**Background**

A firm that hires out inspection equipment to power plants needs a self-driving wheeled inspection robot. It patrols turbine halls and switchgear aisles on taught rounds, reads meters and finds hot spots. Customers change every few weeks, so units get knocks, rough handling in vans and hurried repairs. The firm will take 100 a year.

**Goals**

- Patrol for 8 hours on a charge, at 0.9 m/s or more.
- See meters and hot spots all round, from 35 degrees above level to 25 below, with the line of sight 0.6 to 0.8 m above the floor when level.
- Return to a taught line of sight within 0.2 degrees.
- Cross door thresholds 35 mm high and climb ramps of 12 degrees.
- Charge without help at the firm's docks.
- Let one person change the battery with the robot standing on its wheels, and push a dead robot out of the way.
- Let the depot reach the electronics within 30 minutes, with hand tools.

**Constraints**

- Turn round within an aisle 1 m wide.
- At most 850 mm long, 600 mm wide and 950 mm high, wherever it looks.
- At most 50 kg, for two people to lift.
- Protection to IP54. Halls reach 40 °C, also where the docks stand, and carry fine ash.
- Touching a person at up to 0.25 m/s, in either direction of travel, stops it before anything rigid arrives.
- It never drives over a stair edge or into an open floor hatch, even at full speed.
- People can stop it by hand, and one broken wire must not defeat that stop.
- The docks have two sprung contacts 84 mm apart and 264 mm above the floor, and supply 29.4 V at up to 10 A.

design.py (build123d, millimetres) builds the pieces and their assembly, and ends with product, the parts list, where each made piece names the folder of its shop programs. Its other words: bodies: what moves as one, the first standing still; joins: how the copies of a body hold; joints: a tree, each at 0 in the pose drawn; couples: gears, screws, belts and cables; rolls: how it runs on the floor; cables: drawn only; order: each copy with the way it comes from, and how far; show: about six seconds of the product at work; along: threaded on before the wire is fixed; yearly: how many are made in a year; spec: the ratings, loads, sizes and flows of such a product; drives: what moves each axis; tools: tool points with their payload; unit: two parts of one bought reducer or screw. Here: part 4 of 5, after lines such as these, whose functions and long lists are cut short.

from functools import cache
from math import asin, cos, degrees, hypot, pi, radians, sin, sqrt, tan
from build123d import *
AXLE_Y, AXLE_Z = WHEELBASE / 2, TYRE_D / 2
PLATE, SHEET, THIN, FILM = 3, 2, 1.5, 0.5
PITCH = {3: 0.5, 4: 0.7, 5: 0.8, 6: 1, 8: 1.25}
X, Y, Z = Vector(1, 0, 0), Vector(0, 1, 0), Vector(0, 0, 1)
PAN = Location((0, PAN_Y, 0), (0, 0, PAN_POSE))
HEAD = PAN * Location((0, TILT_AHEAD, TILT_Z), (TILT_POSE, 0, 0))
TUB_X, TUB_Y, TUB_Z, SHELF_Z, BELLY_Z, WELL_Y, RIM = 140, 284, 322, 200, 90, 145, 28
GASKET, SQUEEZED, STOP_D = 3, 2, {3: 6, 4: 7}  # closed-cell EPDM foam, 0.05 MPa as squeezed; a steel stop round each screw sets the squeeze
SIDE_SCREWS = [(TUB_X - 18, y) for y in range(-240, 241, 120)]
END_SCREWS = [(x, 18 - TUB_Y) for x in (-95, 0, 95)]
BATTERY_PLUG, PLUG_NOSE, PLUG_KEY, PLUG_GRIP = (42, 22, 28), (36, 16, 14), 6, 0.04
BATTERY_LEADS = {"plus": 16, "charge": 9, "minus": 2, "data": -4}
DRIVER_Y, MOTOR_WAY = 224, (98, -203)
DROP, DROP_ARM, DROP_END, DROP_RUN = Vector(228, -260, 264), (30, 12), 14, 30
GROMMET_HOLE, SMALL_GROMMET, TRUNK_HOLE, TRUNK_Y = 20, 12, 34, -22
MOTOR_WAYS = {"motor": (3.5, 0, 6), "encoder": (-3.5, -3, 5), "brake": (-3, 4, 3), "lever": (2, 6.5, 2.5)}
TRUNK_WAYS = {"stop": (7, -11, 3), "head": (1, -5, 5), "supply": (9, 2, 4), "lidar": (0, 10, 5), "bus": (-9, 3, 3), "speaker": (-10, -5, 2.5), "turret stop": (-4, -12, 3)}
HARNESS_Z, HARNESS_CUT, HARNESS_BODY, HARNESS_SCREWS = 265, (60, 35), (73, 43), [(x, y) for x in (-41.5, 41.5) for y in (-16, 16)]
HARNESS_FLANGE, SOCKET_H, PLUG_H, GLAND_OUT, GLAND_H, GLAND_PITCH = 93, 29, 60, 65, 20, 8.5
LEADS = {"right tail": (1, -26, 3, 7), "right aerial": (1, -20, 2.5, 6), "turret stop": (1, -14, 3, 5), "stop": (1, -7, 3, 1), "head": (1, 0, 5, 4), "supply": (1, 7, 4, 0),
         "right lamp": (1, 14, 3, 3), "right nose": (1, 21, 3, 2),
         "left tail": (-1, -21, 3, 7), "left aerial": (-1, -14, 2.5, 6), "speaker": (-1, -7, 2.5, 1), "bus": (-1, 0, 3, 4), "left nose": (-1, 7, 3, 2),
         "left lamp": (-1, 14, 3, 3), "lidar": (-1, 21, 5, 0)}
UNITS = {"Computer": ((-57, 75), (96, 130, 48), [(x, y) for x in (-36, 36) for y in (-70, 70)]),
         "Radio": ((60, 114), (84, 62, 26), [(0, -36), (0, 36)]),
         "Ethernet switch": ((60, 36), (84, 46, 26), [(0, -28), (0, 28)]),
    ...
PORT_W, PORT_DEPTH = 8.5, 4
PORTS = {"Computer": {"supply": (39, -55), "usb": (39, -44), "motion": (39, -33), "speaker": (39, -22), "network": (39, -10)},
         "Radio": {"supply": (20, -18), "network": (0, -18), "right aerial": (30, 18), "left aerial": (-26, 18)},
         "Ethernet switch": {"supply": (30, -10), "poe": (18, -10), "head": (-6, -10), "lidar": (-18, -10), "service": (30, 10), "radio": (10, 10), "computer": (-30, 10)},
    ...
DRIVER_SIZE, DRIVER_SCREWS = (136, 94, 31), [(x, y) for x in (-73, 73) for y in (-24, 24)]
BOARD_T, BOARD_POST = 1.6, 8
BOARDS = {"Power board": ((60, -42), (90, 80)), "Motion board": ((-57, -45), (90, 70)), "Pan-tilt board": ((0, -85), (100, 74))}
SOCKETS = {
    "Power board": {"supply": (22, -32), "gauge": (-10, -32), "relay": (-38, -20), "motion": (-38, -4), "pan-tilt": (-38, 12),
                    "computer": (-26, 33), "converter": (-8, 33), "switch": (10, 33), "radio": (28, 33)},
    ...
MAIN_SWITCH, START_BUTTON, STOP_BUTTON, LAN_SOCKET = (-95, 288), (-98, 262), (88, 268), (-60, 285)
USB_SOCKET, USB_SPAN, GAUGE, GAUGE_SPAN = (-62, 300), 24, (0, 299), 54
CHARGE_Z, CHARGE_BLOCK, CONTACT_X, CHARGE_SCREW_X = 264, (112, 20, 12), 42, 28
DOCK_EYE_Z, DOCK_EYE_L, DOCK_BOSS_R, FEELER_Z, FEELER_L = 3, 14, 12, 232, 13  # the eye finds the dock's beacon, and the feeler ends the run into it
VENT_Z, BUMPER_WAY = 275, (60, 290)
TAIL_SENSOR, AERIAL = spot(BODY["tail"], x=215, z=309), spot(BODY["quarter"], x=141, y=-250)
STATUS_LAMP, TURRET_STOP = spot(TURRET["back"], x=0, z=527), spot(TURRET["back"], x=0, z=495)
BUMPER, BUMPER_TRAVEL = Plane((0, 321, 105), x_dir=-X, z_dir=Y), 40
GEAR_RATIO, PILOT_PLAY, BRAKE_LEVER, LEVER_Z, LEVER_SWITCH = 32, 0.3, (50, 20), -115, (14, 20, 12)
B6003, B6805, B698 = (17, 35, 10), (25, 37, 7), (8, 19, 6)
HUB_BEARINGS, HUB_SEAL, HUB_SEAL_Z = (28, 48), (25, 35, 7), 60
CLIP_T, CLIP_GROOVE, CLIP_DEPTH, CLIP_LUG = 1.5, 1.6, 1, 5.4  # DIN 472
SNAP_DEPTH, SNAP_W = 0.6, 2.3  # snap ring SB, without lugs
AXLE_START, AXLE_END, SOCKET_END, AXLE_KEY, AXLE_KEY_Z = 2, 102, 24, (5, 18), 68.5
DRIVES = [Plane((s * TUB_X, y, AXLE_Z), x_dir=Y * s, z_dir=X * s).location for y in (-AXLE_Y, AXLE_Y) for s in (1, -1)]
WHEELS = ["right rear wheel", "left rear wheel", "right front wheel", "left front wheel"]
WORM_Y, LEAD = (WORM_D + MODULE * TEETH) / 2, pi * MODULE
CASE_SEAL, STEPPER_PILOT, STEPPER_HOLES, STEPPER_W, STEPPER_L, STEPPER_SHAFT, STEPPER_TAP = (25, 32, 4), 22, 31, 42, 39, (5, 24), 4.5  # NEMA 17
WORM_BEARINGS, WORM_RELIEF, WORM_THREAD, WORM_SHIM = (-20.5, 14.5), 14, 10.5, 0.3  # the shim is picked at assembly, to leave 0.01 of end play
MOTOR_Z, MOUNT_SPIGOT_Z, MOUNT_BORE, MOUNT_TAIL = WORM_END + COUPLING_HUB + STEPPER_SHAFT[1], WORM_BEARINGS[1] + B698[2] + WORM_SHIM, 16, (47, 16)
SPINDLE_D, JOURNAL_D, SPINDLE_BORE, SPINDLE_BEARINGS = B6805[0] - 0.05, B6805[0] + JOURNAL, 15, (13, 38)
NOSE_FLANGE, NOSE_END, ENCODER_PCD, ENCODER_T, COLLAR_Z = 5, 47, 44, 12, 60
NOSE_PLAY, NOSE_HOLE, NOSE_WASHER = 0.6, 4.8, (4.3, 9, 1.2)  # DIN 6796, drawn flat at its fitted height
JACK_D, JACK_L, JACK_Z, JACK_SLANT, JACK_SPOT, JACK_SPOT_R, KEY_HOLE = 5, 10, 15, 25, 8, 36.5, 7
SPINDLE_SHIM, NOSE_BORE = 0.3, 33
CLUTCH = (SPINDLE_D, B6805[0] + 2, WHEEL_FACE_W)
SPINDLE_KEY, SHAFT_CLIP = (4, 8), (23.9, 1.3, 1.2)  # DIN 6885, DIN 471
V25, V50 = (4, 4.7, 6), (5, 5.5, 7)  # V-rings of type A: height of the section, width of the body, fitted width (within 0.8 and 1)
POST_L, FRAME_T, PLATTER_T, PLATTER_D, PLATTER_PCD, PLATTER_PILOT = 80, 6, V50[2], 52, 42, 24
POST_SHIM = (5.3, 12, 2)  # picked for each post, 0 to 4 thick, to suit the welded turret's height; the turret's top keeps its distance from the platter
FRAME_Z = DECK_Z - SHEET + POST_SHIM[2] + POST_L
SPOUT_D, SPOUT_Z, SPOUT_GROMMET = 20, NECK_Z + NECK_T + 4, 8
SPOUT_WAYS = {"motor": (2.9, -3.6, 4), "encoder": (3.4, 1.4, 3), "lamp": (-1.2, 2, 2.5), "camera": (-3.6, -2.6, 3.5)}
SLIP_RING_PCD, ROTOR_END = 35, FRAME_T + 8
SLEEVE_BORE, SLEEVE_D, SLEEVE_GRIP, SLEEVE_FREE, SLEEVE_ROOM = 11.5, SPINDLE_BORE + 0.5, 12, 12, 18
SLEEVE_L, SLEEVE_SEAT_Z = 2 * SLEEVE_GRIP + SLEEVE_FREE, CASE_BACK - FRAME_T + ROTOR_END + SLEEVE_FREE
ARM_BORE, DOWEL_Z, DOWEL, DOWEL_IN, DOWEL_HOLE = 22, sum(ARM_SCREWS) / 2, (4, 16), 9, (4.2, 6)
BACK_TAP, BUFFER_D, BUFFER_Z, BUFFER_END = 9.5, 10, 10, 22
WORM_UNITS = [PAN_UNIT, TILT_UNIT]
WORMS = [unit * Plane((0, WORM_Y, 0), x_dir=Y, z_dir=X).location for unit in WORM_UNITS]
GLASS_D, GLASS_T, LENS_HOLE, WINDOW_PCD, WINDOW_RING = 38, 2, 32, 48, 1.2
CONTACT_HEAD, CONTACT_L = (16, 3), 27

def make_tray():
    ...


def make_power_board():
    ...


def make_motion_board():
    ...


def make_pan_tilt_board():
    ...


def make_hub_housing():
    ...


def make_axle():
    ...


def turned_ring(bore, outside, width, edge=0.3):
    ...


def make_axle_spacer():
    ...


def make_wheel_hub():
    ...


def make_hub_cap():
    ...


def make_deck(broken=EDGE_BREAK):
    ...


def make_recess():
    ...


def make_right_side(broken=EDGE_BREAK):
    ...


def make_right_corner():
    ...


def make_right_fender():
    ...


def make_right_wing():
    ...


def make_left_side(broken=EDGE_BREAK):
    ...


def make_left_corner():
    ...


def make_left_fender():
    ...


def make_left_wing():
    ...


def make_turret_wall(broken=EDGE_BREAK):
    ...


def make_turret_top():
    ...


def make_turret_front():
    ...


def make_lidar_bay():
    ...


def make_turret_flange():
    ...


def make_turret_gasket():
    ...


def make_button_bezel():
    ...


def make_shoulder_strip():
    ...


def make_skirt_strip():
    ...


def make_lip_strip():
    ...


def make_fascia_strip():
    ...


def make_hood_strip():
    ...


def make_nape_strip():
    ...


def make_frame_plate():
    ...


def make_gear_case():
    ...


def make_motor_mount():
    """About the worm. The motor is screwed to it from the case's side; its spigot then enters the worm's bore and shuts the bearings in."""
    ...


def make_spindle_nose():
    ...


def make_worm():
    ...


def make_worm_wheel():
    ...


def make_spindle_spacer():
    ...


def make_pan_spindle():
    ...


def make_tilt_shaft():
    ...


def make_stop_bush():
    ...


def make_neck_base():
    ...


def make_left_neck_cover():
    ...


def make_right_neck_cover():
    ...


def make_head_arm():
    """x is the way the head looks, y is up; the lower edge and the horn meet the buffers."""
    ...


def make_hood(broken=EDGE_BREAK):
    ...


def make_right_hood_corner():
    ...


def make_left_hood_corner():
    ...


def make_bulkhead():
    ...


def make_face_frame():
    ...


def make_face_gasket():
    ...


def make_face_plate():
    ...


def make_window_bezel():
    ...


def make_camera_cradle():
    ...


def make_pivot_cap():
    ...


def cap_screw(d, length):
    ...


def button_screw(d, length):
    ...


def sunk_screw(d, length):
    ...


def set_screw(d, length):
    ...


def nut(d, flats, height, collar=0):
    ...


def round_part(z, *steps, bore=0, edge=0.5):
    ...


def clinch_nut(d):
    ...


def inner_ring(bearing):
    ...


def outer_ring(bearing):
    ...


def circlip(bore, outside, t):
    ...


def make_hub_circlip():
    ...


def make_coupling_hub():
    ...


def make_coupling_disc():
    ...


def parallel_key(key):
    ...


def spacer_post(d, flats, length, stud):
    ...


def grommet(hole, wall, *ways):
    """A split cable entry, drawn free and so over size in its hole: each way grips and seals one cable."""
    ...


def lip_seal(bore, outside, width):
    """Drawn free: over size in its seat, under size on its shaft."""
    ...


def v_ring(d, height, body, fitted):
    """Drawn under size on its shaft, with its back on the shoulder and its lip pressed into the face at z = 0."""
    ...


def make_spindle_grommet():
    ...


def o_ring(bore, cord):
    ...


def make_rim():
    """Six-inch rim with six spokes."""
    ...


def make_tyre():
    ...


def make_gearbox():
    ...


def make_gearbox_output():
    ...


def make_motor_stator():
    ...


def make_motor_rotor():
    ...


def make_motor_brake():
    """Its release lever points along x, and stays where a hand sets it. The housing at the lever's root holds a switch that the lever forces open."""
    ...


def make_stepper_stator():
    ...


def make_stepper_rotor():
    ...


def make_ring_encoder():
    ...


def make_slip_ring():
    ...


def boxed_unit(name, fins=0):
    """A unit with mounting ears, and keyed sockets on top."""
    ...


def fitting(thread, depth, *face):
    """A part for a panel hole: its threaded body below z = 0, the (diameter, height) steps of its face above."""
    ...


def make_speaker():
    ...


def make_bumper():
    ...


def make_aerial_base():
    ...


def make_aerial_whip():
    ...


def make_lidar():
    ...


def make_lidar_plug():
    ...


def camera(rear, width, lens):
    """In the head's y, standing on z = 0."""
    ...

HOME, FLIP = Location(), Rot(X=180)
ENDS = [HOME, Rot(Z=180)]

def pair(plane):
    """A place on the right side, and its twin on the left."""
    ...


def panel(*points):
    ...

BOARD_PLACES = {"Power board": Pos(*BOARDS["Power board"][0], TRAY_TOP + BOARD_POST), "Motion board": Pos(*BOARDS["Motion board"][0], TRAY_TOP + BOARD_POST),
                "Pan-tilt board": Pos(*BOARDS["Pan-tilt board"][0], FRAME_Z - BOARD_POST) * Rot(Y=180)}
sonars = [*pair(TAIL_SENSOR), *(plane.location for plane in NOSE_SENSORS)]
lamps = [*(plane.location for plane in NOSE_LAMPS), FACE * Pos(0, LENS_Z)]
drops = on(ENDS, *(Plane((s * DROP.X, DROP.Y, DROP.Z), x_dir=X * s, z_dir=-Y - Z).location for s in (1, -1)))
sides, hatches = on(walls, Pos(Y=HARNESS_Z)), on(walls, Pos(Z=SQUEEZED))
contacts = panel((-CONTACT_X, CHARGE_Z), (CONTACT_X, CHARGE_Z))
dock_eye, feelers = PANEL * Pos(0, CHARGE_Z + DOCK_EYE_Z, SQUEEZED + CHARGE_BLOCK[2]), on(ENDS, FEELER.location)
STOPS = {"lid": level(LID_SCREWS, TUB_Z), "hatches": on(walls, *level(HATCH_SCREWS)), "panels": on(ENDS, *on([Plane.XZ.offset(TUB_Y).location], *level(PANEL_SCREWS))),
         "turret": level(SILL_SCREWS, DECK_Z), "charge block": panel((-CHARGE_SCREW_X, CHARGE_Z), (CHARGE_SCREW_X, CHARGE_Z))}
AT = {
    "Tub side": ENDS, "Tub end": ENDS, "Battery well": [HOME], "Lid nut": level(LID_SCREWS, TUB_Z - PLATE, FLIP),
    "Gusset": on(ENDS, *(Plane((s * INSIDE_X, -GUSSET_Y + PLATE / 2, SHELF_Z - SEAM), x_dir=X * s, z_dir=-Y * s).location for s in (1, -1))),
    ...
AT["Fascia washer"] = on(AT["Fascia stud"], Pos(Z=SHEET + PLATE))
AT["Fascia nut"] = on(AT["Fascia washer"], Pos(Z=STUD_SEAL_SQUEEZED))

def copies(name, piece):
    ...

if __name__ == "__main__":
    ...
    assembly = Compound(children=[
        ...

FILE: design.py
        *copies("Tray", make_tray()),  # Tray
        *copies("Computer", boxed_unit("Computer", fins=10)),  # Computer
        *copies("Radio", boxed_unit("Radio")),  # Radio
        *copies("Ethernet switch", boxed_unit("Ethernet switch")),  # Ethernet switch
        *copies("Converter", boxed_unit("Converter", fins=6)),  # Converter
        *copies("Contactor", boxed_unit("Contactor")),  # Contactor
        *copies("Safety relay", boxed_unit("Safety relay")),  # Safety relay
        *copies("Fuse block", boxed_unit("Fuse block")),  # Fuse block
        *copies("Charge diode", boxed_unit("Charge diode")),  # Charge diode
        *copies("Unit screw", cap_screw(4, 8)),  # Unit screw
        *copies("Power board", make_power_board()),  # Power board
        *copies("Motion board", make_motion_board()),  # Motion board
        *copies("Pan-tilt board", make_pan_tilt_board()),  # Pan-tilt board
        *copies("Board post", spacer_post(3, 5, BOARD_POST, 5)),  # Board post
        *copies("Board screw", cap_screw(3, 6)),  # Board screw
        *copies("Gearbox", make_gearbox()),  # Gearbox
        *copies("Gearbox output", make_gearbox_output()),  # Gearbox output
        *copies("Motor stator", make_motor_stator()),  # Motor stator
        *copies("Motor rotor", make_motor_rotor()),  # Motor rotor
        *copies("Motor brake", make_motor_brake()),  # Motor brake
        *copies("Motor encoder", round_part(-136, (46, -124), bore=8.4)),  # Motor encoder
        *copies("Hub housing", make_hub_housing()),  # Hub housing
        *copies("Hub screw", cap_screw(5, 16)),  # Hub screw
        *copies("Axle", make_axle()),  # Axle
        *copies("Hub bearing inner", inner_ring(B6003)),  # Hub bearing inner
        *copies("Hub bearing outer", outer_ring(B6003)),  # Hub bearing outer
        *copies("Axle spacer", make_axle_spacer()),  # Axle spacer
        *copies("Hub circlip", make_hub_circlip()),  # Hub circlip
        *copies("Hub seal", lip_seal(*HUB_SEAL)),  # Hub seal
        *copies("Axle key", parallel_key(AXLE_KEY)),  # Axle key
        *copies("Wheel hub", make_wheel_hub()),  # Wheel hub
        *copies("Axle washer", turned_ring(13, 24, 2.5, 0)),  # Axle washer
        *copies("Axle nut", nut(12, 18, 10.8, 3.6)),  # Axle nut
        *copies("Rim", make_rim()),  # Rim
        *copies("Tyre", make_tyre()),  # Tyre
        *copies("Wheel bolt", cap_screw(6, 16)),  # Wheel bolt
        *copies("Hub cap", make_hub_cap()),  # Hub cap
        *copies("Hub cap screw", button_screw(5, 16)),  # Hub cap screw
        *copies("Deck", make_deck()),  # Deck
        *copies("Recess", make_recess()),  # Recess
        *copies("Right side", make_right_side()),  # Right side
        *copies("Left side", make_left_side()),  # Left side
        *copies("Right corner", make_right_corner()),  # Right corner
        *copies("Left corner", make_left_corner()),  # Left corner
        *copies("Right fender", make_right_fender()),  # Right fender
        *copies("Left fender", make_left_fender()),  # Left fender
        *copies("Right wing", make_right_wing()),  # Right wing
        *copies("Left wing", make_left_wing()),  # Left wing
        *copies("Ultrasonic sensor", fitting(18, 22, (24, 2.5), (15, 3.5))),  # Ultrasonic sensor
        *copies("Lamp", fitting(18, 20, (22, 3), (16, 5))),  # Lamp
        *copies("Aerial base", make_aerial_base()),  # Aerial base
        *copies("Aerial whip", make_aerial_whip()),  # Aerial whip
        *copies("Aerial nut", nut(6, 10, 3.2)),  # Aerial nut
        *copies("Turret gasket", make_turret_gasket()),  # Turret gasket
        *copies("Turret flange", make_turret_flange()),  # Turret flange
        *copies("Flange nut", clinch_nut(4)),  # Flange nut
        *copies("Flange screw", button_screw(4, 10)),  # Flange screw
        *copies("Post shim", turned_ring(*POST_SHIM, 0)),  # Post shim
        *copies("Turret wall", make_turret_wall()),  # Turret wall
        *copies("Turret top", make_turret_top()),  # Turret top
        *copies("Turret front", make_turret_front()),  # Turret front
        *copies("Lidar bay", make_lidar_bay()),  # Lidar bay
        *copies("Turret screw", button_screw(5, 10)),  # Turret screw
        *copies("Status lamp", fitting(16, 13, (30, 4), (25, 7))),  # Status lamp
        *copies("Button bezel", make_button_bezel()),  # Button bezel
        *copies("Turret stop button", fitting(16, 18, (23, 4))),  # Turret stop button
        *copies("Turret stop knob", round_part(0, (11, 4), (16, 10), edge=1)),  # Turret stop knob
        *copies("Microphone", fitting(12, 16, (15, 2))),  # Microphone
        *copies("Speaker", make_speaker()),  # Speaker
        *copies("Climate probe", fitting(12, 16, (15, 3))),  # Climate probe
        *copies("Bumper", make_bumper()),  # Bumper
        *copies("Lidar", make_lidar()),  # Lidar
        *copies("Lidar plug", make_lidar_plug()),  # Lidar plug
        *copies("Lidar screw", button_screw(3, 6)),  # Lidar screw
        *copies("Nut M22", nut(22, 26, 3)),  # Nut M22
        *copies("Nut M18", nut(18, 22, 3)),  # Nut M18
        *copies("Nut M16", nut(16, 19, 3)),  # Nut M16
        *copies("Nut M12", nut(12, 16, 3)),  # Nut M12
        *copies("Shoulder strip", make_shoulder_strip()),  # Shoulder strip
        *copies("Shoulder screw", button_screw(4, 10)),  # Shoulder screw
        *copies("Shoulder nut", nut(4, 7, 3.2, 1.8)),  # Shoulder nut
        *copies("Skirt strip", make_skirt_strip()),  # Skirt strip
        *copies("Lip strip", make_lip_strip()),  # Lip strip
        *copies("Fascia strip", make_fascia_strip()),  # Fascia strip
        *copies("Hood strip", make_hood_strip()),  # Hood strip
        *copies("Nape strip", make_nape_strip()),  # Nape strip
        *copies("Frame post", spacer_post(5, 10, POST_L, 15)),  # Frame post
        *copies("Frame plate", make_frame_plate()),  # Frame plate
        *copies("Case screw", cap_screw(5, 14)),  # Case screw
        *copies("Slip ring", make_slip_ring()),  # Slip ring
        *copies("Slip ring rotor", round_part(-35.8, (12, ROTOR_END))),  # Slip ring rotor
        *copies("Slip ring sleeve", turned_ring(SLEEVE_BORE, SLEEVE_D, SLEEVE_L)),  # Slip ring sleeve
        *copies("Slip ring screw", cap_screw(3, 8)),  # Slip ring screw
        *copies("Gear case", make_gear_case()),  # Gear case
        *copies("Spindle nose", make_spindle_nose()),  # Spindle nose
        *copies("Nose screw", cap_screw(4, 12)),  # Nose screw
        *copies("Nose washer", turned_ring(*NOSE_WASHER, 0)),  # Nose washer
        *copies("Jack screw", set_screw(JACK_D, JACK_L)),  # Jack screw
        *copies("Jack plug", grommet(SMALL_GROMMET, SHEET)),  # Jack plug
        *copies("Spindle grommet", make_spindle_grommet()),  # Spindle grommet
        *copies("Pan spindle", make_pan_spindle()),  # Pan spindle
        *copies("Tilt shaft", make_tilt_shaft()),  # Tilt shaft
        *copies("Spindle bearing inner", inner_ring(B6805)),  # Spindle bearing inner
        *copies("Spindle bearing outer", outer_ring(B6805)),  # Spindle bearing outer
        *copies("Spindle spacer", make_spindle_spacer()),  # Spindle spacer
        *copies("Spindle shim", turned_ring(NOSE_BORE, B6805[1] - 0.1, SPINDLE_SHIM, 0)),  # Spindle shim
        *copies("Nose circlip", circlip(B6805[1] + 2 * (SNAP_DEPTH - SNAP_W), B6805[1] + 2 * SNAP_DEPTH, CLIP_T)),  # Nose circlip
        *copies("Worm wheel", make_worm_wheel()),  # Worm wheel
        *copies("Slip clutch", turned_ring(CLUTCH[0] - 0.04, CLUTCH[1] + 0.04, CLUTCH[2])),  # Slip clutch
        *copies("Worm shim", turned_ring(MOUNT_BORE, B698[1] - 0.1, WORM_SHIM, 0)),  # Worm shim
        *copies("Wheel circlip", circlip(SHAFT_CLIP[0], 30, SHAFT_CLIP[2])),  # Wheel circlip
        *copies("Case seal", lip_seal(*CASE_SEAL)),  # Case seal
        *copies("Worm", make_worm()),  # Worm
        *copies("Worm bearing inner", inner_ring(B698)),  # Worm bearing inner
        *copies("Worm bearing outer", outer_ring(B698)),  # Worm bearing outer
        *copies("Stepper stator", make_stepper_stator()),  # Stepper stator
        *copies("Stepper rotor", make_stepper_rotor()),  # Stepper rotor
        *copies("Stepper screw", cap_screw(3, 20)),  # Stepper screw
        *copies("Motor mount", make_motor_mount()),  # Motor mount
        *copies("Motor mount screw", cap_screw(4, 20)),  # Motor mount screw
        *copies("Coupling hub", make_coupling_hub()),  # Coupling hub
        *copies("Coupling disc", make_coupling_disc()),  # Coupling disc
        *copies("Worm set screw", set_screw(3, 4)),  # Worm set screw
        *copies("Grease plug", set_screw(5, 6)),  # Grease plug
        *copies("Ring encoder", make_ring_encoder()),  # Ring encoder
        *copies("Encoder ring", round_part(SPINDLE_BEARINGS[1] + B6805[2], (28.5, 50.5), (35, 55.5), (28.5, COLLAR_Z), bore=JOURNAL_D + 0.05)),  # Encoder ring
        *copies("Encoder screw", cap_screw(3, 12)),  # Encoder screw
        *copies("Pan seal", v_ring(PLATTER_D, *V50)),  # Pan seal
        *copies("Neck base", make_neck_base()),  # Neck base
        *copies("Platter screw", sunk_screw(4, 10)),  # Platter screw
        *copies("Foot screw", cap_screw(4, 12)),  # Foot screw
        *copies("Right neck cover", make_right_neck_cover()),  # Right neck cover
        *copies("Left neck cover", make_left_neck_cover()),  # Left neck cover
        *copies("Neck screw", button_screw(4, 6)),  # Neck screw
        *copies("Tilt seal", v_ring(SPINDLE_D, *V25)),  # Tilt seal
        *copies("Stop bush", make_stop_bush()),  # Stop bush
        *copies("Tilt buffer", turned_ring(7.7, BUFFER_D, BUFFER_END - BUFFER_Z, 0)),  # Tilt buffer
        *copies("Stop screw", cap_screw(5, 30)),  # Stop screw
        *copies("Head arm", make_head_arm()),  # Head arm
        *copies("Arm key", parallel_key(SPINDLE_KEY)),  # Arm key
        *copies("Arm set screw", set_screw(4, 6)),  # Arm set screw
        *copies("Arm dowel", round_part(0, DOWEL, edge=0.4)),  # Arm dowel
        *copies("Hood", make_hood()),  # Hood
        *copies("Right hood corner", make_right_hood_corner()),  # Right hood corner
        *copies("Left hood corner", make_left_hood_corner()),  # Left hood corner
        *copies("Bulkhead", make_bulkhead()),  # Bulkhead
        *copies("Face frame", make_face_frame()),  # Face frame
        *copies("Hood screw", cap_screw(4, 12)),  # Hood screw
        *copies("Camera cradle", make_camera_cradle()),  # Camera cradle
        *copies("Zoom camera", camera(86, 50, 36)),  # Zoom camera
        *copies("Thermal camera", camera(98, 44, 30)),  # Thermal camera
        *copies("Camera screw", button_screw(3, 8)),  # Camera screw
        *copies("Face gasket", make_face_gasket()),  # Face gasket
        *copies("Face plate", make_face_plate()),  # Face plate
        *copies("Face stop", turned_ring(3.2, STOP_D[3], SQUEEZED, 0)),  # Face stop
        *copies("Face screw", button_screw(3, 8)),  # Face screw
        *copies("Window bezel", make_window_bezel()),  # Window bezel
        *copies("Bezel screw", button_screw(3, 8)),  # Bezel screw
        *copies("Window ring", o_ring(34, 1.5)),  # Window ring
        *copies("Glass window", round_part(0, (GLASS_D, GLASS_T), edge=0.1)),  # Glass window
        *copies("Germanium window", round_part(0, (GLASS_D, GLASS_T), edge=0.1)),  # Germanium window
        *copies("Pivot cap", make_pivot_cap()),  # Pivot cap
        *copies("Pivot screw", button_screw(3, 6)),  # Pivot screw
    ])

# ---------------------------------------------------------------- product

ALU_SHEET, ALU_BAR, ALLOY, STAINLESS, EPDM = "aluminium 5052-H32", "aluminium 6061-T6", "alloy steel 42CrMo4", "stainless steel 303", "rubber EPDM"
BLUE, DARK, YELLOW, RUBBER, PLASTIC = "#3f82cc paint", "#24272c paint", "#d9ec3c plastic", "black rubber", "black plastic"
GEARMOTOR = f"flat brushless DC motor 24 V 100 W 3000 rpm with planetary gearbox {GEAR_RATIO}:1, spring-applied brake 0.5 N m with latching hand release and its two-contact monitoring switch, Hall sensors and 1000-line encoder"
STEPPER = "stepper motor NEMA 17 x 39, 0.45 N m, 1.5 A"
ENCODER = "14-bit absolute magnetic ring encoder, bore 25"
SLIP_RING = "capsule slip ring 22 mm, 18 ways of 2 A and 100 Mbit Ethernet"
WHEEL = "wheel 220 x 90, aluminium rim with non-marking pneumatic tyre"
HARNESS = "heavy-duty connector, size 10B, IP65, with locking lever, three modules (Ethernet, coaxial, 25 contacts of 4 A) and an M32 gland for eight leads"
AERIAL_KIT, SMALL_STOP = "Wi-Fi whip aerial with swivel base", "latching emergency stop button, two NC contacts, M16"


def made(material, finish, *names):
    return {name: {"folder": name.lower().replace(" ", "_").replace("-", "_"), "material": material, "finish": finish} for name in names}


def unit(what, finish, grams, **more):
    return {"bought": what, "finish": finish, "grams": grams} | more


def holes(d, z0, z1, points=((0, 0),), male=False):
    return [{"male": male, "d": d, "pitch": PITCH.get(d, 1), "from": [x, y, z0], "to": [x, y, z1]} for x, y in points]


def body_thread(d, length):
    return holes(d, -1, -length, male=True)


def every(*names):
    return [f"{name}-{k + 1}" for name in names for k in range(len(AT[name]))]


def share(k, parts, *names):
    """The k-th of so many equal lots of each piece's copies."""
    return [copy for name in names for copy in every(name)[k * len(AT[name]) // parts:(k + 1) * len(AT[name]) // parts]]


def place_of(copy):
    name, number = copy.rsplit("-", 1)
    return AT[name][int(number) - 1]


def way(place, direction=Z):
    return [round(v, 5) for v in (place * Pos(direction)).position - place.position]


def point(place, *p):
    return [round(v, 3) for v in (place * Pos(*p)).position]


def fit(copies, direction=Z, travel=30):
    """Steps that bring copies in along a direction of their own, all that come the same way at once."""
    lots = {}
    for copy in copies:
        lots.setdefault(tuple(way(place_of(copy), direction)), []).append(copy)
    return [{"put": lot, "from": list(side), "travel": travel} for side, lot in lots.items()]


def first(copy):
    return [{"put": [copy]}]


def bench(name, steps, side, travel):
    """A group that is built aside, and then brought in."""
    return [{"group": name, "steps": steps}, {"put": [f"@{name}"], "from": list(side), "travel": travel}]


def bearing(name, k, direction, travel):
    return fit([f"{name} inner-{k}", f"{name} outer-{k}"], direction, travel)


def drive_steps(k):
    own = lambda *names: share(k, 4, *names)
    out = Vector(way(DRIVES[k]))
    return [{"put": own("Gearbox", "Gearbox output", "Motor stator", "Motor rotor", "Motor brake", "Motor encoder"), "path": [list(out * -3.5), [0, 0, -80]]},
            *bench(f"hub {k + 1}", [*first(*own("Axle")), *bearing("Hub bearing", 2 * k + 1, Z, 80), *fit(own("Axle spacer"), Z, 70), *bearing("Hub bearing", 2 * k + 2, Z, 60),
                                    *fit(own("Axle key")), *fit(own("Hub housing"), -Z, 75), *fit(own("Hub circlip"), Z, 50), *fit(own("Hub seal"), Z, 50)], out, 40),
            *fit(own("Hub screw"), Z, 25), *fit(own("Wheel hub"), Z, 50), *fit(own("Axle washer")), *fit(own("Axle nut"))]


def worm_unit_steps(k):
    """A throated wheel can't pass the worm: the worm's far bearing goes in first, then the spindle, and the worm is screwed in along the wheel's teeth."""
    own = lambda *names: share(k, 2, *names)
    worm = [*first(*own("Worm")), *bearing("Worm bearing", 2 * k + 2, Z, 20),
            *fit([f"Coupling hub-{2 * k + 1}"], Z, 10), *fit([f"Worm set screw-{2 * k + 1}"], Z, 10), *fit(own("Coupling disc"), Z, 10)]
    spindle = [*first(*own("Spindle nose")), *fit(own("Ring encoder", "Encoder ring")), *fit(own("Encoder screw"), Z, 20), *fit([("Pan spindle-1", "Tilt shaft-1")[k]], Z, 115),
               *fit([f"Spindle shim-{2 * k + 2}"], -Z, 95), *bearing("Spindle bearing", 2 * k + 2, -Z, 95), *fit(own("Spindle spacer"), -Z, 90),
               *bearing("Spindle bearing", 2 * k + 1, -Z, 70), *fit([f"Spindle shim-{2 * k + 1}"], -Z, 65), *fit(own("Nose circlip"), -Z, 65),
               *fit(own("Worm wheel"), -Z, 65), *fit(own("Slip clutch"), -Z, 55), *fit(own("Wheel circlip"), -Z, 50)]
    group, bring = bench(f"worm {k + 1}", worm, way(WORMS[k]), 62)
    return [*first(*own("Gear case")), *fit(own("Case seal"), -Z), *bearing("Worm bearing", 2 * k + 1, Z, 62), *bench(f"spindle {k + 1}", spindle, way(WORM_UNITS[k]), 75),
            *fit(own("Nose washer"), X), *fit(own("Nose screw"), Z, 100), group, bring | {"lead": LEAD, "at": point(WORMS[k], 0, 0, 0)},
            *fit(own("Worm shim"), Z, 20), *fit(own("Jack screw"), Z, 16), *fit(own("Grease plug"))]


def stepper_steps(k):
    own = lambda *names: share(k, 2, *names)
    motor = [{"put": own("Stepper stator", "Stepper rotor")}, *fit([f"Coupling hub-{2 * k + 2}"], Z, 10), *fit([f"Worm set screw-{2 * k + 2}"], Z, 10),
             *fit(own("Motor mount"), -Z, 30), *fit(own("Stepper screw"), Z, 40)]
    return [*bench(f"motor {k + 1}", motor, way(WORMS[k]), 16), *fit(own("Motor mount screw"), Z, 65)]


def clinched(sheet, nuts, side, travel):
    """A sheet that gets its clinch nuts on the bench."""
    return bench(sheet.lower(), [*first(sheet), *nuts], side, travel)


def tub_steps(wall, rim_nuts, nuts, side):
    return clinched(wall, [{"put": rim_nuts, "path": [[0, 0, -12], [-140 * v for v in side]]}, *fit(nuts, Z, 150)], side, 40)


def stops(name):
    return fit([copy for copy in every("Gasket stop") if any(place_of(copy) is place for place in STOPS[name])], Z, 10)


def through_hatch(copies, lift):
    """Steps for small parts behind an end wall: off their place, toward the middle, and up out of the tub."""
    return [{"put": [copy], "path": [way(place_of(copy), Z * lift), [0, 50 if place_of(copy).position.Y < 0 else -50, 0], [0, 0, 130]]} for copy in copies]


def board_steps(k, name):
    return [*fit(share(k, 3, "Board post")), *fit([f"{name}-1"]), *fit(share(k, 3, "Board screw"))]


def numbers(name, *which):
    return [f"{name}-{k}" for k in which]


rear_panel_steps = [*first("Rear panel-1"), *fit(every("Vent membrane", "Charge gasket")), *stops("charge block"),
                    *fit(every("Main switch", "Stop button", "Start button", "Network socket", "USB socket", "Charge gauge", "Charge block"), Z, 50),
                    *fit([*every("Fitting screw", "Charge screw"), *numbers("Nut M22", 1, 2), "Nut M16-1", "Nut M12-5"], Z, 50),
                    *(step for name in ("Dock eye", "Contact ring", "Charge contact", "Contact bush", "Contact nut", "Ring terminal", "Terminal nut") for step in fit(every(name), Z, 50))]
tray_steps = [*first("Tray-1"), *fit(every("Unit nut")), *fit(every(*UNITS)), *fit(every("Unit screw"), Z, 55), *board_steps(0, "Power board"), *board_steps(1, "Motion board")]
lid_steps = [*first("Lid-1"), *(step for k, name in enumerate(every("Rear stay", "Front stay")) for step in clinched(name, fit([f"Deck nut-{k + 1}"], Z, 45), Z, 20))]
battery_steps = [*fit(["Battery-1"], X, 420), *fit(["Battery plug-1"], Z, 180), *fit(every("Hatch gasket"), Z, 10), *stops("hatches"),
                 *(step for k in range(2) for step in (
                     {"group": f"hatch {k + 1}", "steps": [*first(f"Battery hatch-{k + 1}"), *fit([f"Battery pad-{k + 1}"])]},
                     {"put": [f"@hatch {k + 1}"], "path": [way(hatches[k], Z * 12), [0, 0, -8], way(hatches[k], Z * 130)]})), *fit(every("Hatch screw"))]
bumper_steps = [*first("Bumper beam-1"), *fit(every("Bumper stud"), -Z), *fit(["Bumper-1"])]
body_steps = [*first("Deck-1"), *(step for k in range(2) for step in clinched(f"Deck beam-{k + 1}", fit(share(k, 2, "Beam nut"), Z, 50), -Z, 160)),
              *fit(["Right wing-1", "Left wing-1"], Z, 120), *fit(["Right side-1"], X, 60), *fit(["Left side-1"], -X, 60),
              *fit(["Right fender-1", "Left fender-1"], Z, 170), *fit(["Right corner-1", "Left corner-1"], -Y, 70), *fit(["Recess-1"], -Z, 100),
              *fit([*every("Ultrasonic sensor"), *numbers("Lamp", 1, 2)]), *fit(numbers("Nut M18", *range(1, 7)), Z, 25),
              *(fit([f"Aerial base-{k}"])[0] | {"put": [f"Aerial base-{k}", f"Aerial whip-{k}"]} for k in (1, 2)), *fit(every("Aerial nut"), Z, 12),
              *fit(["Shoulder strip-1"], Z, 10), *fit(["Shoulder strip-2"], -Z, 10), *fit(every("Shoulder screw")), *fit(every("Shoulder nut"), Z, 12),
              *fit(every("Trunk grommet", "Turret gasket", "Post shim")), *stops("turret")]
turret_steps = [*first("Turret front-1"), *fit(["Lidar bay-1"]), *fit(["Turret wall-1"], Z, 160), *fit(["Turret top-1"]),
                *clinched("Turret flange-1", fit(every("Flange nut")), -Z, 20), *fit(every("Lidar grommet", "Jack plug")),
                *fit(every("Status lamp", "Button bezel", "Microphone", "Climate probe", "Speaker")), *fit(every("Turret stop button", "Turret stop knob")),
                *fit([*numbers("Nut M16", 2, 3, 4), *numbers("Nut M12", 6, 7), "Nut M22-3"], Z, 22), *fit(["Lidar-1"], Y, 110), *fit(every("Lidar screw")),
                {"put": ["Lidar plug-1"], "path": [[-10, 0, 0], [0, 90, 0]]}]
hood_steps = [*first("Hood-1"), *fit(["Right hood corner-1"], X), *fit(["Left hood corner-1"], -X), *fit(["Bulkhead-1"], Y, 150), *fit(["Face frame-1"], Z, 70),
              *fit(["Head grommet-1"], Z, 10), *fit(every("Pivot cap")), *fit(every("Pivot screw"), Z, 10)]
face_steps = [*first("Face plate-1"), *fit(every("Window ring")), *fit(every("Glass window", "Germanium window")), *fit(every("Window bezel")), *fit(every("Bezel screw")),
              *fit(["Lamp-3"]), *fit(["Nut M18-7"])]
mast_steps = [
    *worm_unit_steps(0), *stepper_steps(0), *fit(["Slip ring sleeve-1"], -Z, 40), *fit(["Frame plate-1"], -Z), *fit(every("Case screw")), *fit(every("Slip ring", "Slip ring rotor"), -Z),
    *fit(every("Slip ring screw")), *board_steps(2, "Pan-tilt board"), *fit(share(1, 2, "Frame post"), Z, 100), *fit(share(0, 2, "Frame post"), -Z, 50),
    *bench("turret", turret_steps, Z, 190), *fit(every("Turret screw")),
    *fit(["Pan seal-1"]), *fit(["Neck base-1"]), *fit(every("Platter screw", "Spindle grommet")), *bench("tilt unit", worm_unit_steps(1), Z, 40), *fit(every("Foot screw")), *stepper_steps(1),
    *fit(["Right neck cover-1"], X, 90), *fit(["Left neck cover-1"], -X, 90), *fit(every("Neck screw")), *fit(every("Tilt seal")), *fit(every("Arm key"), Z, 8),
    *(step for k, s in ((1, -1), (2, 1)) for step in bench(f"arm {k}", [*first(f"Head arm-{k}"), *fit([f"Arm dowel-{k}"])], way(HEAD, X * s), 20)), *fit(every("Arm set screw")),
    *(step for name in ("Stop bush", "Tilt buffer", "Stop screw") for step in fit(every(name), Z, 40)),
    {"group": "hood", "steps": hood_steps}, {"put": ["@hood"], "path": [way(HEAD, Y * 9), way(HEAD, Z * 170)]},
    *bench("cameras", [*first("Camera cradle-1"), *fit(every("Zoom camera", "Thermal camera")), *fit(every("Camera screw"))], way(HEAD, Y), 140), *fit(every("Hood screw"), Z, 100),
    *fit(["Face gasket-1"], Z, 60), *fit(every("Face stop"), Z, 60), *bench("face", face_steps, way(HEAD, Y), 80), *fit(every("Face screw"))]

# Body, turret and head go on, and come off, as one: eight screws and two plugs. Four nuts and ten screws under the deck free the turret.
ORDER = [
    *first("Battery well-1"), *fit(every("Battery strap"), Z, 130),
    *(step for k in range(2) for step in tub_steps(f"Tub end-{k + 1}", share(k, 2, "Lid nut")[len(SIDE_SCREWS):], share(k, 2, "Panel nut", "Driver nut"), way(ENDS[k], -Y))),
    *(step for k in range(2) for step in tub_steps(f"Tub side-{k + 1}", share(k, 2, "Lid nut")[:len(SIDE_SCREWS)], share(k, 2, "Socket nut", "Hatch nut"), way(ENDS[k], X))),
    *fit(every("Gusset"), -Y, 130), *fit(every("Body bracket"), Y), *fit(every("Drop arm"), X), *fit(every("Bumper stay"), Y),
    *({"put": [copy], "path": [way(place_of(copy), Z * 5), [-place_of(copy).position.X, 0, 0], [0, 0, 200]]} for copy in every("Strap pad")),
    *fit(every("Motor grommet"), Z, 130), *fit(every("Drop grommet")),
    *(step for k in range(4) for step in drive_steps(k)), *fit(every("Drop sensor"), Z, 40), *fit(numbers("Nut M12", 1, 2, 3, 4), Z, 35),
    *(step for k in range(2) for step in clinched(f"Fascia-{k + 1}", fit(share(k, 2, "Fascia stud"), -Z), way(ENDS[k], -Y), 80)),
    *through_hatch(every("Fascia washer"), 12), *through_hatch(every("Fascia nut"), 12),
    *fit(every("Dock feeler", "Blanking plug")), *through_hatch(every("Feeler washer"), 12), *through_hatch(every("Feeler nut"), 12),
    *({"put": [f"Servo driver-{k + 1}"], "path": [[0, 0, 2], way(ENDS[k], Y * 20), [0, 0, 130]]} for k in range(2)), *fit(every("Driver screw")),
    *fit(every("Harness socket")), *fit(every("Socket screw"), Z, 40), *fit(every("Panel gasket")), *stops("panels"), *bench("rear panel", rear_panel_steps, -Y, 60),
    *bench("front panel", [*first("Front panel-1"), *fit(every("Vent", "Bumper grommet")), *fit(["Nut M12-8"])], Y, 20), *fit(every("Panel screw")),
    *bench("bumper", bumper_steps, Y, 30), *fit(every("Bumper nut"), Z, 15),
    *(step for k in range(2) for step in bench(f"rail {k + 1}", [*first(f"Tray rail-{k + 1}"), *fit(share(k, 2, "Rail dowel"), -Z)], Z, 130)),
    *fit(share(0, 2, "Mount screw")), *bench("tray", tray_steps, Z, 100), *fit(share(1, 2, "Mount screw")),
    *fit(["Lid gasket-1"]), *stops("lid"), *bench("lid", lid_steps, Z, 30), *fit(every("Lid screw")),
    *bench("top", [*body_steps, *bench("mast", mast_steps, Z, 220), *fit(every("Flange screw"), Z, 170), *fit(every("Post nut"), Z, 170)], Z, 200),
    *fit(every("Bracket washer"), Z, 260), *fit(every("Bracket screw"), Z, 260), *fit(every("Deck screw")),
    *({"put": [copy], "path": [way(place_of(copy), Z * 16), [0, 0, -220]]} for copy in every("Harness plug")),
    *(step for k in range(4) for step in fit(share(k, 4, "Rim", "Tyre"), Z, 130)), *fit(every("Wheel bolt")), *fit(every("Hub cap")), *fit(every("Hub cap screw")),
    *battery_steps,
    *fit([f"{name} strip-1" for name in ("Skirt", "Lip")] + every("Fascia strip", "Hood strip", "Nape strip"), Z, 10),
    *fit([f"{name} strip-2" for name in ("Skirt", "Lip")], -Z, 10)]

WHEEL_PARTS = ("Axle", "Gearbox output", "Hub bearing inner", "Axle spacer", "Axle key", "Wheel hub", "Axle washer", "Axle nut", "Rim", "Tyre", "Wheel bolt", "Hub cap", "Hub cap screw")
SPINDLE_PARTS = ("Spindle bearing inner", "Spindle spacer", "Worm wheel", "Slip clutch", "Wheel circlip", "Encoder ring")
WORM_PARTS = ("Worm", "Worm bearing inner", "Coupling hub", "Coupling disc", "Stepper rotor", "Worm set screw")
CASE_PARTS = ("Gear case", "Spindle nose", "Nose washer", "Nose screw", "Spindle bearing outer", "Nose circlip", "Case seal", "Worm bearing outer", "Worm shim", "Stepper stator", "Stepper screw",
              "Motor mount", "Motor mount screw", "Jack screw", "Grease plug", "Ring encoder", "Encoder screw", "Spindle shim")
BODIES = {
    "chassis": ["Battery well-1"],
    **{name: share(k, 4, *WHEEL_PARTS) for k, name in enumerate(WHEELS)}, **{f"{name} rotor": [f"Motor rotor-{k + 1}"] for k, name in enumerate(WHEELS)},
    "neck": [*share(0, 2, *SPINDLE_PARTS), *share(1, 2, *CASE_PARTS),
             *every("Pan spindle", "Spindle grommet", "Slip ring rotor", "Slip ring sleeve", "Pan seal", "Neck base", "Platter screw", "Foot screw", "Right neck cover", "Left neck cover", "Neck screw",
                    "Stop bush", "Tilt buffer", "Stop screw")],
    "head": [*share(1, 2, *SPINDLE_PARTS), "Lamp-3", "Nut M18-7", "Head grommet-1", *every("Face stop"),
             *every("Tilt shaft", "Tilt seal", "Head arm", "Arm key", "Arm set screw", "Arm dowel", "Hood", "Right hood corner", "Left hood corner", "Bulkhead", "Face frame", "Hood screw",
                    "Camera cradle", "Zoom camera", "Thermal camera", "Camera screw", "Face gasket", "Face plate", "Face screw", "Window bezel", "Bezel screw", "Window ring",
                    "Glass window", "Germanium window", "Pivot cap", "Pivot screw", "Hood strip", "Nape strip")],
    "pan worm": share(0, 2, *WORM_PARTS), "tilt worm": share(1, 2, *WORM_PARTS)}


def joined(how, name, *mates):
    """Each copy of a piece with its mate; a mate given once takes an equal lot of them."""
    lot = len(AT[name]) // len(mates)
    return [[copy, mates[k // lot], how] for k, copy in enumerate(every(name))]


# All welds are TIG seams, ground flush where they show.
WELDS = [("Battery well", "Battery strap"), ("Battery well", "Tub end"), ("Battery well", "Tub side"), ("Tub end", "Tub side"), ("Deck", "Deck beam"), ("Lid", "Rear stay"), ("Lid", "Front stay"), ("Deck", "Recess"),
         *((a.replace("Side", side), b.replace("Side", side)) for side in ("Right", "Left") for a, b in (
             ("Deck", "Side side"), ("Deck", "Side wing"), ("Deck", "Side corner"), ("Side side", "Side corner"), ("Side side", "Side fender"), ("Side wing", "Side fender"),
             ("Side corner", "Recess"), ("Hood", "Side hood corner"))),
         ("Turret wall", "Turret top"), ("Turret wall", "Turret front"), ("Turret wall", "Lidar bay"), ("Turret front", "Lidar bay"), ("Turret top", "Lidar bay"),
         ("Turret wall", "Turret flange"), ("Turret front", "Turret flange"),
         ("Hood", "Bulkhead"), ("Hood", "Face frame"), ("Bulkhead", "Face frame")]
# Every screw in a tapped hole, post or clinch nut is set with medium thread lock, which a key undoes; those in the acetal block and the plastic fittings have a nylon patch.
# Cut edges are broken before coating.
# The tray's rails are bedded in neutral-cure heat-conducting silicone, which also seals the shelves' holes. Thermal paste lies between rails and tray, and under computer, radio, switch and converter.
JOINS = [
    *([a, b, "weld"] for one, two in WELDS for a in every(one) for b in every(two)),
    *joined("press", "Lid nut", *(name for k in (1, 2) for name in [f"Tub side-{k}"] * len(SIDE_SCREWS) + [f"Tub end-{k}"] * len(END_SCREWS))),
    *joined("weld", "Gusset", *every("Tub end")), *joined("weld", "Gusset", *numbers("Tub side", 1, 2, 2, 1)), *joined("weld", "Body bracket", *numbers("Tub side", 2, 1, 2, 1)),
    *joined("weld", "Drop arm", *numbers("Tub side", 1, 2, 2, 1)), *joined("weld", "Bumper stay", *every("Tub side")), *joined("press", "Bumper stud", "Bumper beam-1"),
    *joined("press", "Panel nut", *every("Tub end")), *joined("press", "Driver nut", *every("Tub end")), *joined("press", "Socket nut", *every("Tub side")),
    *joined("press", "Hatch nut", *every("Tub side")), *joined("press", "Unit nut", "Tray-1"), *joined("press", "Beam nut", *every("Deck beam")),
    *joined("press", "Deck nut", *every("Rear stay", "Front stay")),
    *joined("press", "Arm dowel", *every("Head arm")), *joined("press", "Rail dowel", *every("Tray rail")), *joined("press", "Fascia stud", *every("Fascia")),
    *joined("press", "Hub bearing inner", *every("Axle")), *joined("press", "Hub seal", *every("Hub housing")),
    *joined("press", "Spindle bearing inner", "Pan spindle-1", "Tilt shaft-1"), *joined("press", "Case seal", *every("Gear case")),
    *joined("press", "Worm bearing inner", *every("Worm"))[1::2],
    *joined("press", "Slip clutch", "Pan spindle-1", "Tilt shaft-1"), *joined("press", "Slip clutch", *every("Worm wheel")), *joined("press", "Tilt buffer", *every("Stop bush")),
    *joined("press", "Motor grommet", *every("Tub end")), ["Trunk grommet-1", "Deck-1", "press"], ["Lidar grommet-1", "Lidar bay-1", "press"], ["Head grommet-1", "Bulkhead-1", "press"],
    *joined("press", "Drop grommet", *every("Tub side")), ["Bumper grommet-1", "Front panel-1", "press"],
    ["Jack plug-1", "Lidar bay-1", "press"], ["Spindle grommet-1", "Pan spindle-1", "press"],
    ["Slip ring sleeve-1", "Pan spindle-1", "press"], ["Slip ring sleeve-1", "Slip ring rotor-1", "press"],
    *joined("glue", "Encoder ring", "Pan spindle-1", "Tilt shaft-1"),  # retaining compound
    ["Bumper-1", "Bumper beam-1", "glue"], *joined("glue", "Vent membrane", "Rear panel-1"), ["Pan seal-1", "Pan spindle-1", "press"], *joined("press", "Tilt seal", "Tilt shaft-1"),
    ["Battery plug-1", "Battery-1", "press"], *joined("glue", "Strap pad", *every("Battery strap")),
    ["Turret gasket-1", "Deck-1", "glue"], *joined("glue", "Battery pad", *every("Battery hatch")), ["Button bezel-1", "Turret wall-1", "glue"],
    *joined("glue", "Shoulder strip", "Right side-1", "Left side-1"), *joined("glue", "Skirt strip", "Right side-1", "Left side-1"),
    *joined("glue", "Lip strip", "Right corner-1", "Left corner-1"), *joined("glue", "Fascia strip", *every("Fascia")),
    *joined("glue", "Hood strip", "Hood-1"), ["Nape strip-1", "Hood-1", "glue"]]


def cable(d, *corners, body="chassis", frame=HOME, finish=RUBBER):
    """Straight runs from corner to corner, with bends of 3.6 diameters' radius."""
    p = [(frame * Pos(c)).position for c in map(Vector, corners)]
    runs = [(b - a).normalized() for a, b in zip(p, p[1:])]
    points = [(p[0], runs[0])]
    for corner, u, v in zip(p[1:], runs, runs[1:]):
        reach = 3.6 * d * tan(radians(u.get_angle(v)) / 2)
        points += [(corner - u * reach, u), (corner + v * reach, v)]
    points.append((p[-1], runs[-1]))
    return {"d": d, "finish": finish, "through": [[body, [round(c, 2) for c in at], [round(c, 4) for c in heading]] for at, heading in points]}


def socket(board, name):
    return (BOARD_PLACES[board] * Pos(*SOCKETS[board][name], BOARD_T)).position


def port(name, use, copy=0):
    """The floor of a socket on top of a unit."""
    size = UNITS[name][1] if name in UNITS else DRIVER_SIZE
    return (AT[name][copy] * Pos(*PORTS[name][use], size[2] - PORT_DEPTH)).position


def onto(z, end):
    """The last two corners of a cable that comes down, or up, to its end from height z."""
    end = Vector(end)
    return Vector(end.X, end.Y, z), end


def arch(start, z, end):
    return *onto(z, start)[::-1], *onto(z, end)


def off(place, depth, run):
    """The first two corners of a cable that leaves the back of a fitting."""
    return (place * Pos(Z=-depth)).position, (place * Pos(Z=-depth - run)).position


def lead(name, inside, level, rise, *outside, finish=RUBBER):
    """A lead that parts at the connector in the tub's side: over a level to its end inside, and along corners outside that come down into the plug's gland from a rise."""
    s, y, d, k = LEADS[name]
    back, hole = Vector(s * (TUB_X - 5), y, HARNESS_Z), X.rotate(Axis.Z, 360 / 7 * (k - 1)) * GLAND_PITCH * (k > 0)
    return [cable(d, back, *arch(back - X * s * (3.6 * d + 1), level, inside), finish=finish),
            cable(d, *outside, *onto(rise, (s * (TUB_X + GLAND_OUT + hole.X), hole.Y, HARNESS_Z + HARNESS_BODY[1] / 2 + GLAND_H)), finish=finish)]


def trunk_way(name, z):
    return Vector(TRUNK_WAYS[name][0], TRUNK_Y + TRUNK_WAYS[name][1], z)


def trunk(name, inside, level, rise, *turret_part, finish=RUBBER):
    """A lead from the turret: down through the deck, and between the beams to its plug."""
    return lead(name, inside, level, rise, *turret_part, trunk_way(name, rise), finish=finish)


def motor_cables(s, e):
    """Side s and end e; each passes the shelf's grommet and comes down on its driver."""
    def risen(use, low, high):
        x, y = MOTOR_WAY[0] + MOTOR_WAYS[use][0], MOTOR_WAYS[use][1] - MOTOR_WAY[1]
        return (x, y, low), (x, y, high), *onto(high, port("Servo driver", f"left {use}", 1))

    paths = {"motor": [(56, AXLE_Y, 138.5), (56, AXLE_Y, 153), *risen("motor", 172, 272)], "encoder": [(10, AXLE_Y, 133), (10, AXLE_Y, 177), *risen("encoder", 177, 256)],
             "brake": [(25, AXLE_Y, 136), (25, AXLE_Y, 150), (40, 209, 166), *risen("brake", 176, 246)]}
    return [cable(MOTOR_WAYS[use][2], *((s * x, e * y, z) for x, y, z in map(tuple, path))) for use, path in paths.items()]


def lever_cable(k, name, level, *past):
    """From the switch at a brake's release lever, through the shelf's grommet, to the safety relay."""
    s, e = (1 if v > 0 else -1 for v in tuple(DRIVES[k].position)[:2])
    switch = (AT["Motor brake"][k] * Pos(32, s * e * LEVER_SWITCH[1] / 2, LEVER_Z)).position
    x, y = s * (MOTOR_WAY[0] + MOTOR_WAYS["lever"][0]), e * (MOTOR_WAYS["lever"][1] - MOTOR_WAY[1])
    top = [(x, y, level), *past]
    return cable(2.5, switch, (switch.X, switch.Y, 160), (s * 62, e * 228, 184), (x, y, 184), *top,
                 *onto(top[-1][2], port("Safety relay", f"{name} lever")), finish=SAFETY)


def drop_cable(k, name, level):
    """From the back of a drop sensor, through the tub's side, to the motion board."""
    back, corner = off(drops[k], 30, hypot(DROP_RUN, DROP_RUN) - 30)
    return cable(3, back, corner, (corner.X * 0.5, corner.Y, corner.Z), *onto(level, motion(f"{name} drop")))


def battery(name):
    """Where a lead leaves the top of the battery's plug."""
    return (AT["Battery plug"][0] * Pos(BATTERY_LEADS[name], BATTERY_PLUG[1] / 2, BATTERY_PLUG[2] / 2)).position


def to_head(neck_part, head_part):
    """One cable, with a free loop between the part that lies on the neck and the part that tilts."""
    return neck_part | {"through": neck_part["through"][:-1] + head_part["through"]}


power, motion, turret = (lambda name, board=board: socket(board, name) for board in BOARDS)
RED, GREY, SAFETY = "#b02820 rubber", "grey rubber", "#d8b020 rubber"
main_switch, stop_button, start_button, lan_socket, usb_socket, gauge = panel(MAIN_SWITCH, STOP_BUTTON, START_BUTTON, LAN_SOCKET, USB_SOCKET, GAUGE)
TERMINAL = CONTACT_L - CHARGE_BLOCK[2] - SQUEEZED
stepper_plugs = [(place * Pos(0, STEPPER_W / 2 + 1.5, STEPPER_L - 7)).position for place in AT["Stepper stator"]]
RING_Z, ROTOR_Z, BUNCHED = FRAME_Z - 42, FRAME_Z + ROTOR_END, 0.8


def neck_cable(name, level, *corners):
    """From the slip ring, bunched through its sleeve, up the spindle and through its grommet to a level, and on through the neck."""
    x, y, d = SPOUT_WAYS[name]
    in_sleeve = [(BUNCHED * x, BUNCHED * y, z) for z in (ROTOR_Z, ROTOR_Z + SLEEVE_L)]
    return cable(d, *in_sleeve, (x, y, SPOUT_Z - 2 * SPOUT_GROMMET), (x, y, level), *corners, body="neck", frame=PAN)


# Supply rails, all of them:
#   25.9 V, 40 A: battery (BMS, 50 A fuse) - main switch (100 A) - fuse block - contactor (80 A) - two servo drivers, and back by the block's minus bar;
#     plus and minus are single leads of 6 mm2 (5.5 mm). A motor takes 4.5 A at its rated torque and 9 A at its peak: 4 x 9 + 4 = 40 A at most.
#   25.9 V (21 to 29.4), 4 A: the block's 7.5 A fuse - 2 x 1.5 mm2 - power board - a fuse in a holder each for computer, radio, Ethernet switch, gauge and both converters.
#   24 V, 2.5 A, regulated: the power board's 60 W converter - a fuse each for the safety relay with the contactor's coil, and for both other boards with their lamps, sensors and steppers.
#     These take 1.1 A, and 2 A with both steppers at full speed.
#   29.4 V, 10 A: charge contacts - ideal diode with its 15 A fuse - 2 x 1.5 mm2 - the charge pins of the battery's plug, fused at 15 A. The contacts are dead until the dock feeds them.
#     With the main switch off, the dock charges the battery and reaches nothing else.
#   12 V, 2 A: converter - Ethernet switch's PoE ports - lidar, and through the slip ring the cameras.
#   5 V, 0.5 A and 3.3 V: regulators on the motion board and the pan-tilt board, for sensors, encoders and logic.
# On its round it takes 78 W through the power board, 4 W in the drivers, 6 W to hold the brakes open and 16 W to roll: 104 W, or 8.5 hours on 85 % of 1036 Wh.
# Each wheel's motor (6 mm), encoder and Hall sensors (5 mm) and brake (3 mm) go to the driver of its axle. The drivers hang on the motion board's CAN bus,
# and behind the rear driver so does the BMS, which reports the charge and the dock's current.
# Any stop button (rear panel, turret's back and front), the bumper, or the switch at any brake's release lever opens the safety relay, each by a lead of its own,
# but for the turret's two buttons, which share one and lie in series in both channels. That takes the torque off both drivers
# by their own stop inputs, drops the contactor, whose mirror contact it watches, so that the brakes close, and opens the pan-tilt board's motor rail.
# The start button only resets the relay, as it is let go, and only with every input closed: nothing overrides the bumper, and a stuck button resets nothing.
# The relay's signal contacts (ready, bumper, levers) go to the motion board, which holds the wheels still after a reset until the control room sends the robot on.
# A dead robot, or one whose bumper is pressed, is moved by hand with the four levers set over; it can't drive until all are back.
# The bumper stops it from 0.3 m/s in 37 of its 40 mm, and the drop sensors from 1.08 m/s in 160 of their 324 mm;
# above 0.3 m/s, lidar and ultrasonic sensors keep the distance. It goes astern only at a crawl, to its dock.
# Ultrasonic sensors, drop sensors, dock eye, dock feeler and nose lamps go to the motion board. Pan motor and encoder, status lamp, microphone and climate probe go to the pan-tilt board;
# tilt motor, tilt encoder and head lamp reach it through the slip ring. The speaker hangs on the computer. The robot has no fan.
CABLES = [
    *(lead for s in (1, -1) for e in (1, -1) for lead in motor_cables(s, e)),
    cable(5.5, *off(main_switch * Pos(-3, -5), 34, 46), *onto(305, battery("plus")), finish=RED),
    cable(5.5, *off(main_switch * Pos(3, 5), 34, 26), *onto(305, port("Fuse block", "in")), finish=RED),
    cable(5.5, *arch(port("Fuse block", "out"), 317, port("Contactor", "in")), finish=RED),
    cable(5.5, *arch(port("Contactor", "rear"), 308, port("Servo driver", "plus")), finish=RED),
    cable(5.5, *arch(port("Contactor", "front"), 316, port("Servo driver", "plus", 1)), finish=RED),
    cable(5.5, *arch(battery("minus"), 292, port("Fuse block", "minus"))),
    cable(5.5, *arch(port("Fuse block", "rear"), 305, port("Servo driver", "minus"))),
    cable(5.5, *arch(port("Fuse block", "front"), 290, port("Servo driver", "minus", 1))),
    cable(6, *arch(port("Fuse block", "tap"), 295, power("supply")), finish=RED),
    cable(4, *off(contacts[0], TERMINAL, 24), *onto(270, port("Charge diode", "minus"))),
    cable(4, *off(contacts[1], TERMINAL, 25), *onto(282, port("Charge diode", "plus")), finish=RED),
    cable(6, *arch(port("Charge diode", "out"), 300, battery("charge")), finish=RED),
    cable(3, *onto(266, battery("data"))[::-1], (-79, -26, 266), *onto(266, port("Servo driver", "battery")), finish=GREY),
    cable(4, *arch(power("computer"), 304, port("Computer", "supply"))),
    cable(3, *arch(power("radio"), 317, port("Radio", "supply"))),
    cable(3, *arch(power("switch"), 276, port("Ethernet switch", "supply"))),
    cable(3, *arch(power("converter"), 281, port("Converter", "in"))),
    cable(3, *arch(port("Converter", "out"), 307, port("Ethernet switch", "poe"))),
    cable(3, *arch(power("motion"), 266, motion("supply"))),
    cable(3, *arch(power("relay"), 296, port("Safety relay", "supply"))),
    cable(2.5, *off(gauge, 10, 33), *onto(305, power("gauge"))),
    cable(4, *off(stop_button, 40, 16), *onto(318, port("Safety relay", "stop")), finish=SAFETY),
    cable(3, *off(start_button, 28, 42), *onto(299, port("Safety relay", "reset"))),
    cable(3, *arch(port("Safety relay", "out"), 309, port("Contactor", "coil"))),
    cable(3, *arch(port("Safety relay", "rear"), 295, port("Servo driver", "stop")), finish=SAFETY),
    cable(3, *arch(port("Safety relay", "front"), 321, port("Servo driver", "stop", 1)), finish=SAFETY),
    cable(3, *off(BUMPER.location * Pos(X=-BUMPER_WAY[0]), 0, 18), (BUMPER_WAY[0], BUMPER.origin.Y - 18, BUMPER_WAY[1]), (BUMPER_WAY[0], 240, BUMPER_WAY[1]),
          *onto(291, port("Safety relay", "bumper")), finish=SAFETY),
    cable(5, *off(lan_socket, 18, 60), *onto(315, port("Ethernet switch", "service")), finish=GREY),
    cable(4, *off(usb_socket, 14, 14), *onto(321, port("Computer", "usb")), finish=GREY),
    cable(5, *arch(port("Computer", "network"), 299, port("Ethernet switch", "computer")), finish=GREY),
    cable(5, *arch(port("Radio", "network"), 285, port("Ethernet switch", "radio")), finish=GREY),
    cable(3, *arch(port("Computer", "motion"), 299, motion("computer")), finish=GREY),
    cable(3, *arch(motion("rear driver"), 287, port("Servo driver", "bus")), finish=GREY),
    cable(3, *arch(motion("front driver"), 302, port("Servo driver", "bus", 1)), finish=GREY),
    lever_cable(0, "rear right", 292), lever_cable(1, "rear left", 270, (-40, -170, 296)), lever_cable(2, "front right", 312, (97, 0, 312)), lever_cable(3, "front left", 304),
    cable(3, *arch(port("Safety relay", "status"), 302, motion("relay")), finish=GREY),
    cable(2.5, *off(dock_eye, DOCK_EYE_L, 42), *onto(280, motion("dock eye"))),
    cable(2.5, *arch((feelers[0] * Pos(0, 4, 1 - FEELER_L)).position, 250, (-8, -232, 280))[:3], (-8, -232, 278), *onto(278, motion("dock feeler"))),
    drop_cable(0, "rear right", 314), drop_cable(1, "rear left", 293), drop_cable(2, "front left", 288), drop_cable(3, "front right", 275),
    *lead("right tail", motion("right tail"), 294, 328, *off(sonars[0], 22, 20)),
    *lead("left tail", motion("left tail"), 298, 329, *off(sonars[1], 22, 20)),
    *lead("right aerial", port("Radio", "right aerial"), 307, 325, *off(pair(AERIAL)[0], 9, 16), (182, -190, 335)),
    *lead("left aerial", port("Radio", "left aerial"), 286, 330, *off(pair(AERIAL)[1], 9, 16), (-182, -190, 335)),
    *lead("right nose", motion("right nose"), 296, 322, *off(sonars[3], 22, 11), (170, 292, 255), (170, 292, 303)),
    *lead("left nose", motion("left nose"), 303, 320, *off(sonars[2], 22, 11), (-170, 292, 255), (-170, 292, 303)),
    *lead("right lamp", motion("right lamp"), 299, 321, *off(lamps[1], 20, 13), (152, 292, 288), (152, 292, 312)),
    *lead("left lamp", motion("left lamp"), 293, 324, *off(lamps[0], 20, 13), (-152, 292, 288), (-152, 292, 312)),
    *trunk("supply", power("pan-tilt"), 295, 336, *arch(turret("supply"), 396, trunk_way("supply", 0))[:3]),
    *trunk("stop", port("Safety relay", "head"), 306, 348, *arch(turret("stop"), 411, trunk_way("stop", 0))[:3], finish=SAFETY),
    *trunk("turret stop", port("Safety relay", "turret stop"), 300, 334, *arch((TURRET_STOP.location * Pos(-3, -7, -14)).position, 394, trunk_way("turret stop", 0))[:3], finish=SAFETY),
    *trunk("bus", motion("pan-tilt"), 307, 334, *arch(turret("bus"), 398, trunk_way("bus", 0))[:3], finish=GREY),
    *trunk("head", port("Ethernet switch", "head"), 321, 332, trunk_way("head", RING_Z), finish=GREY),
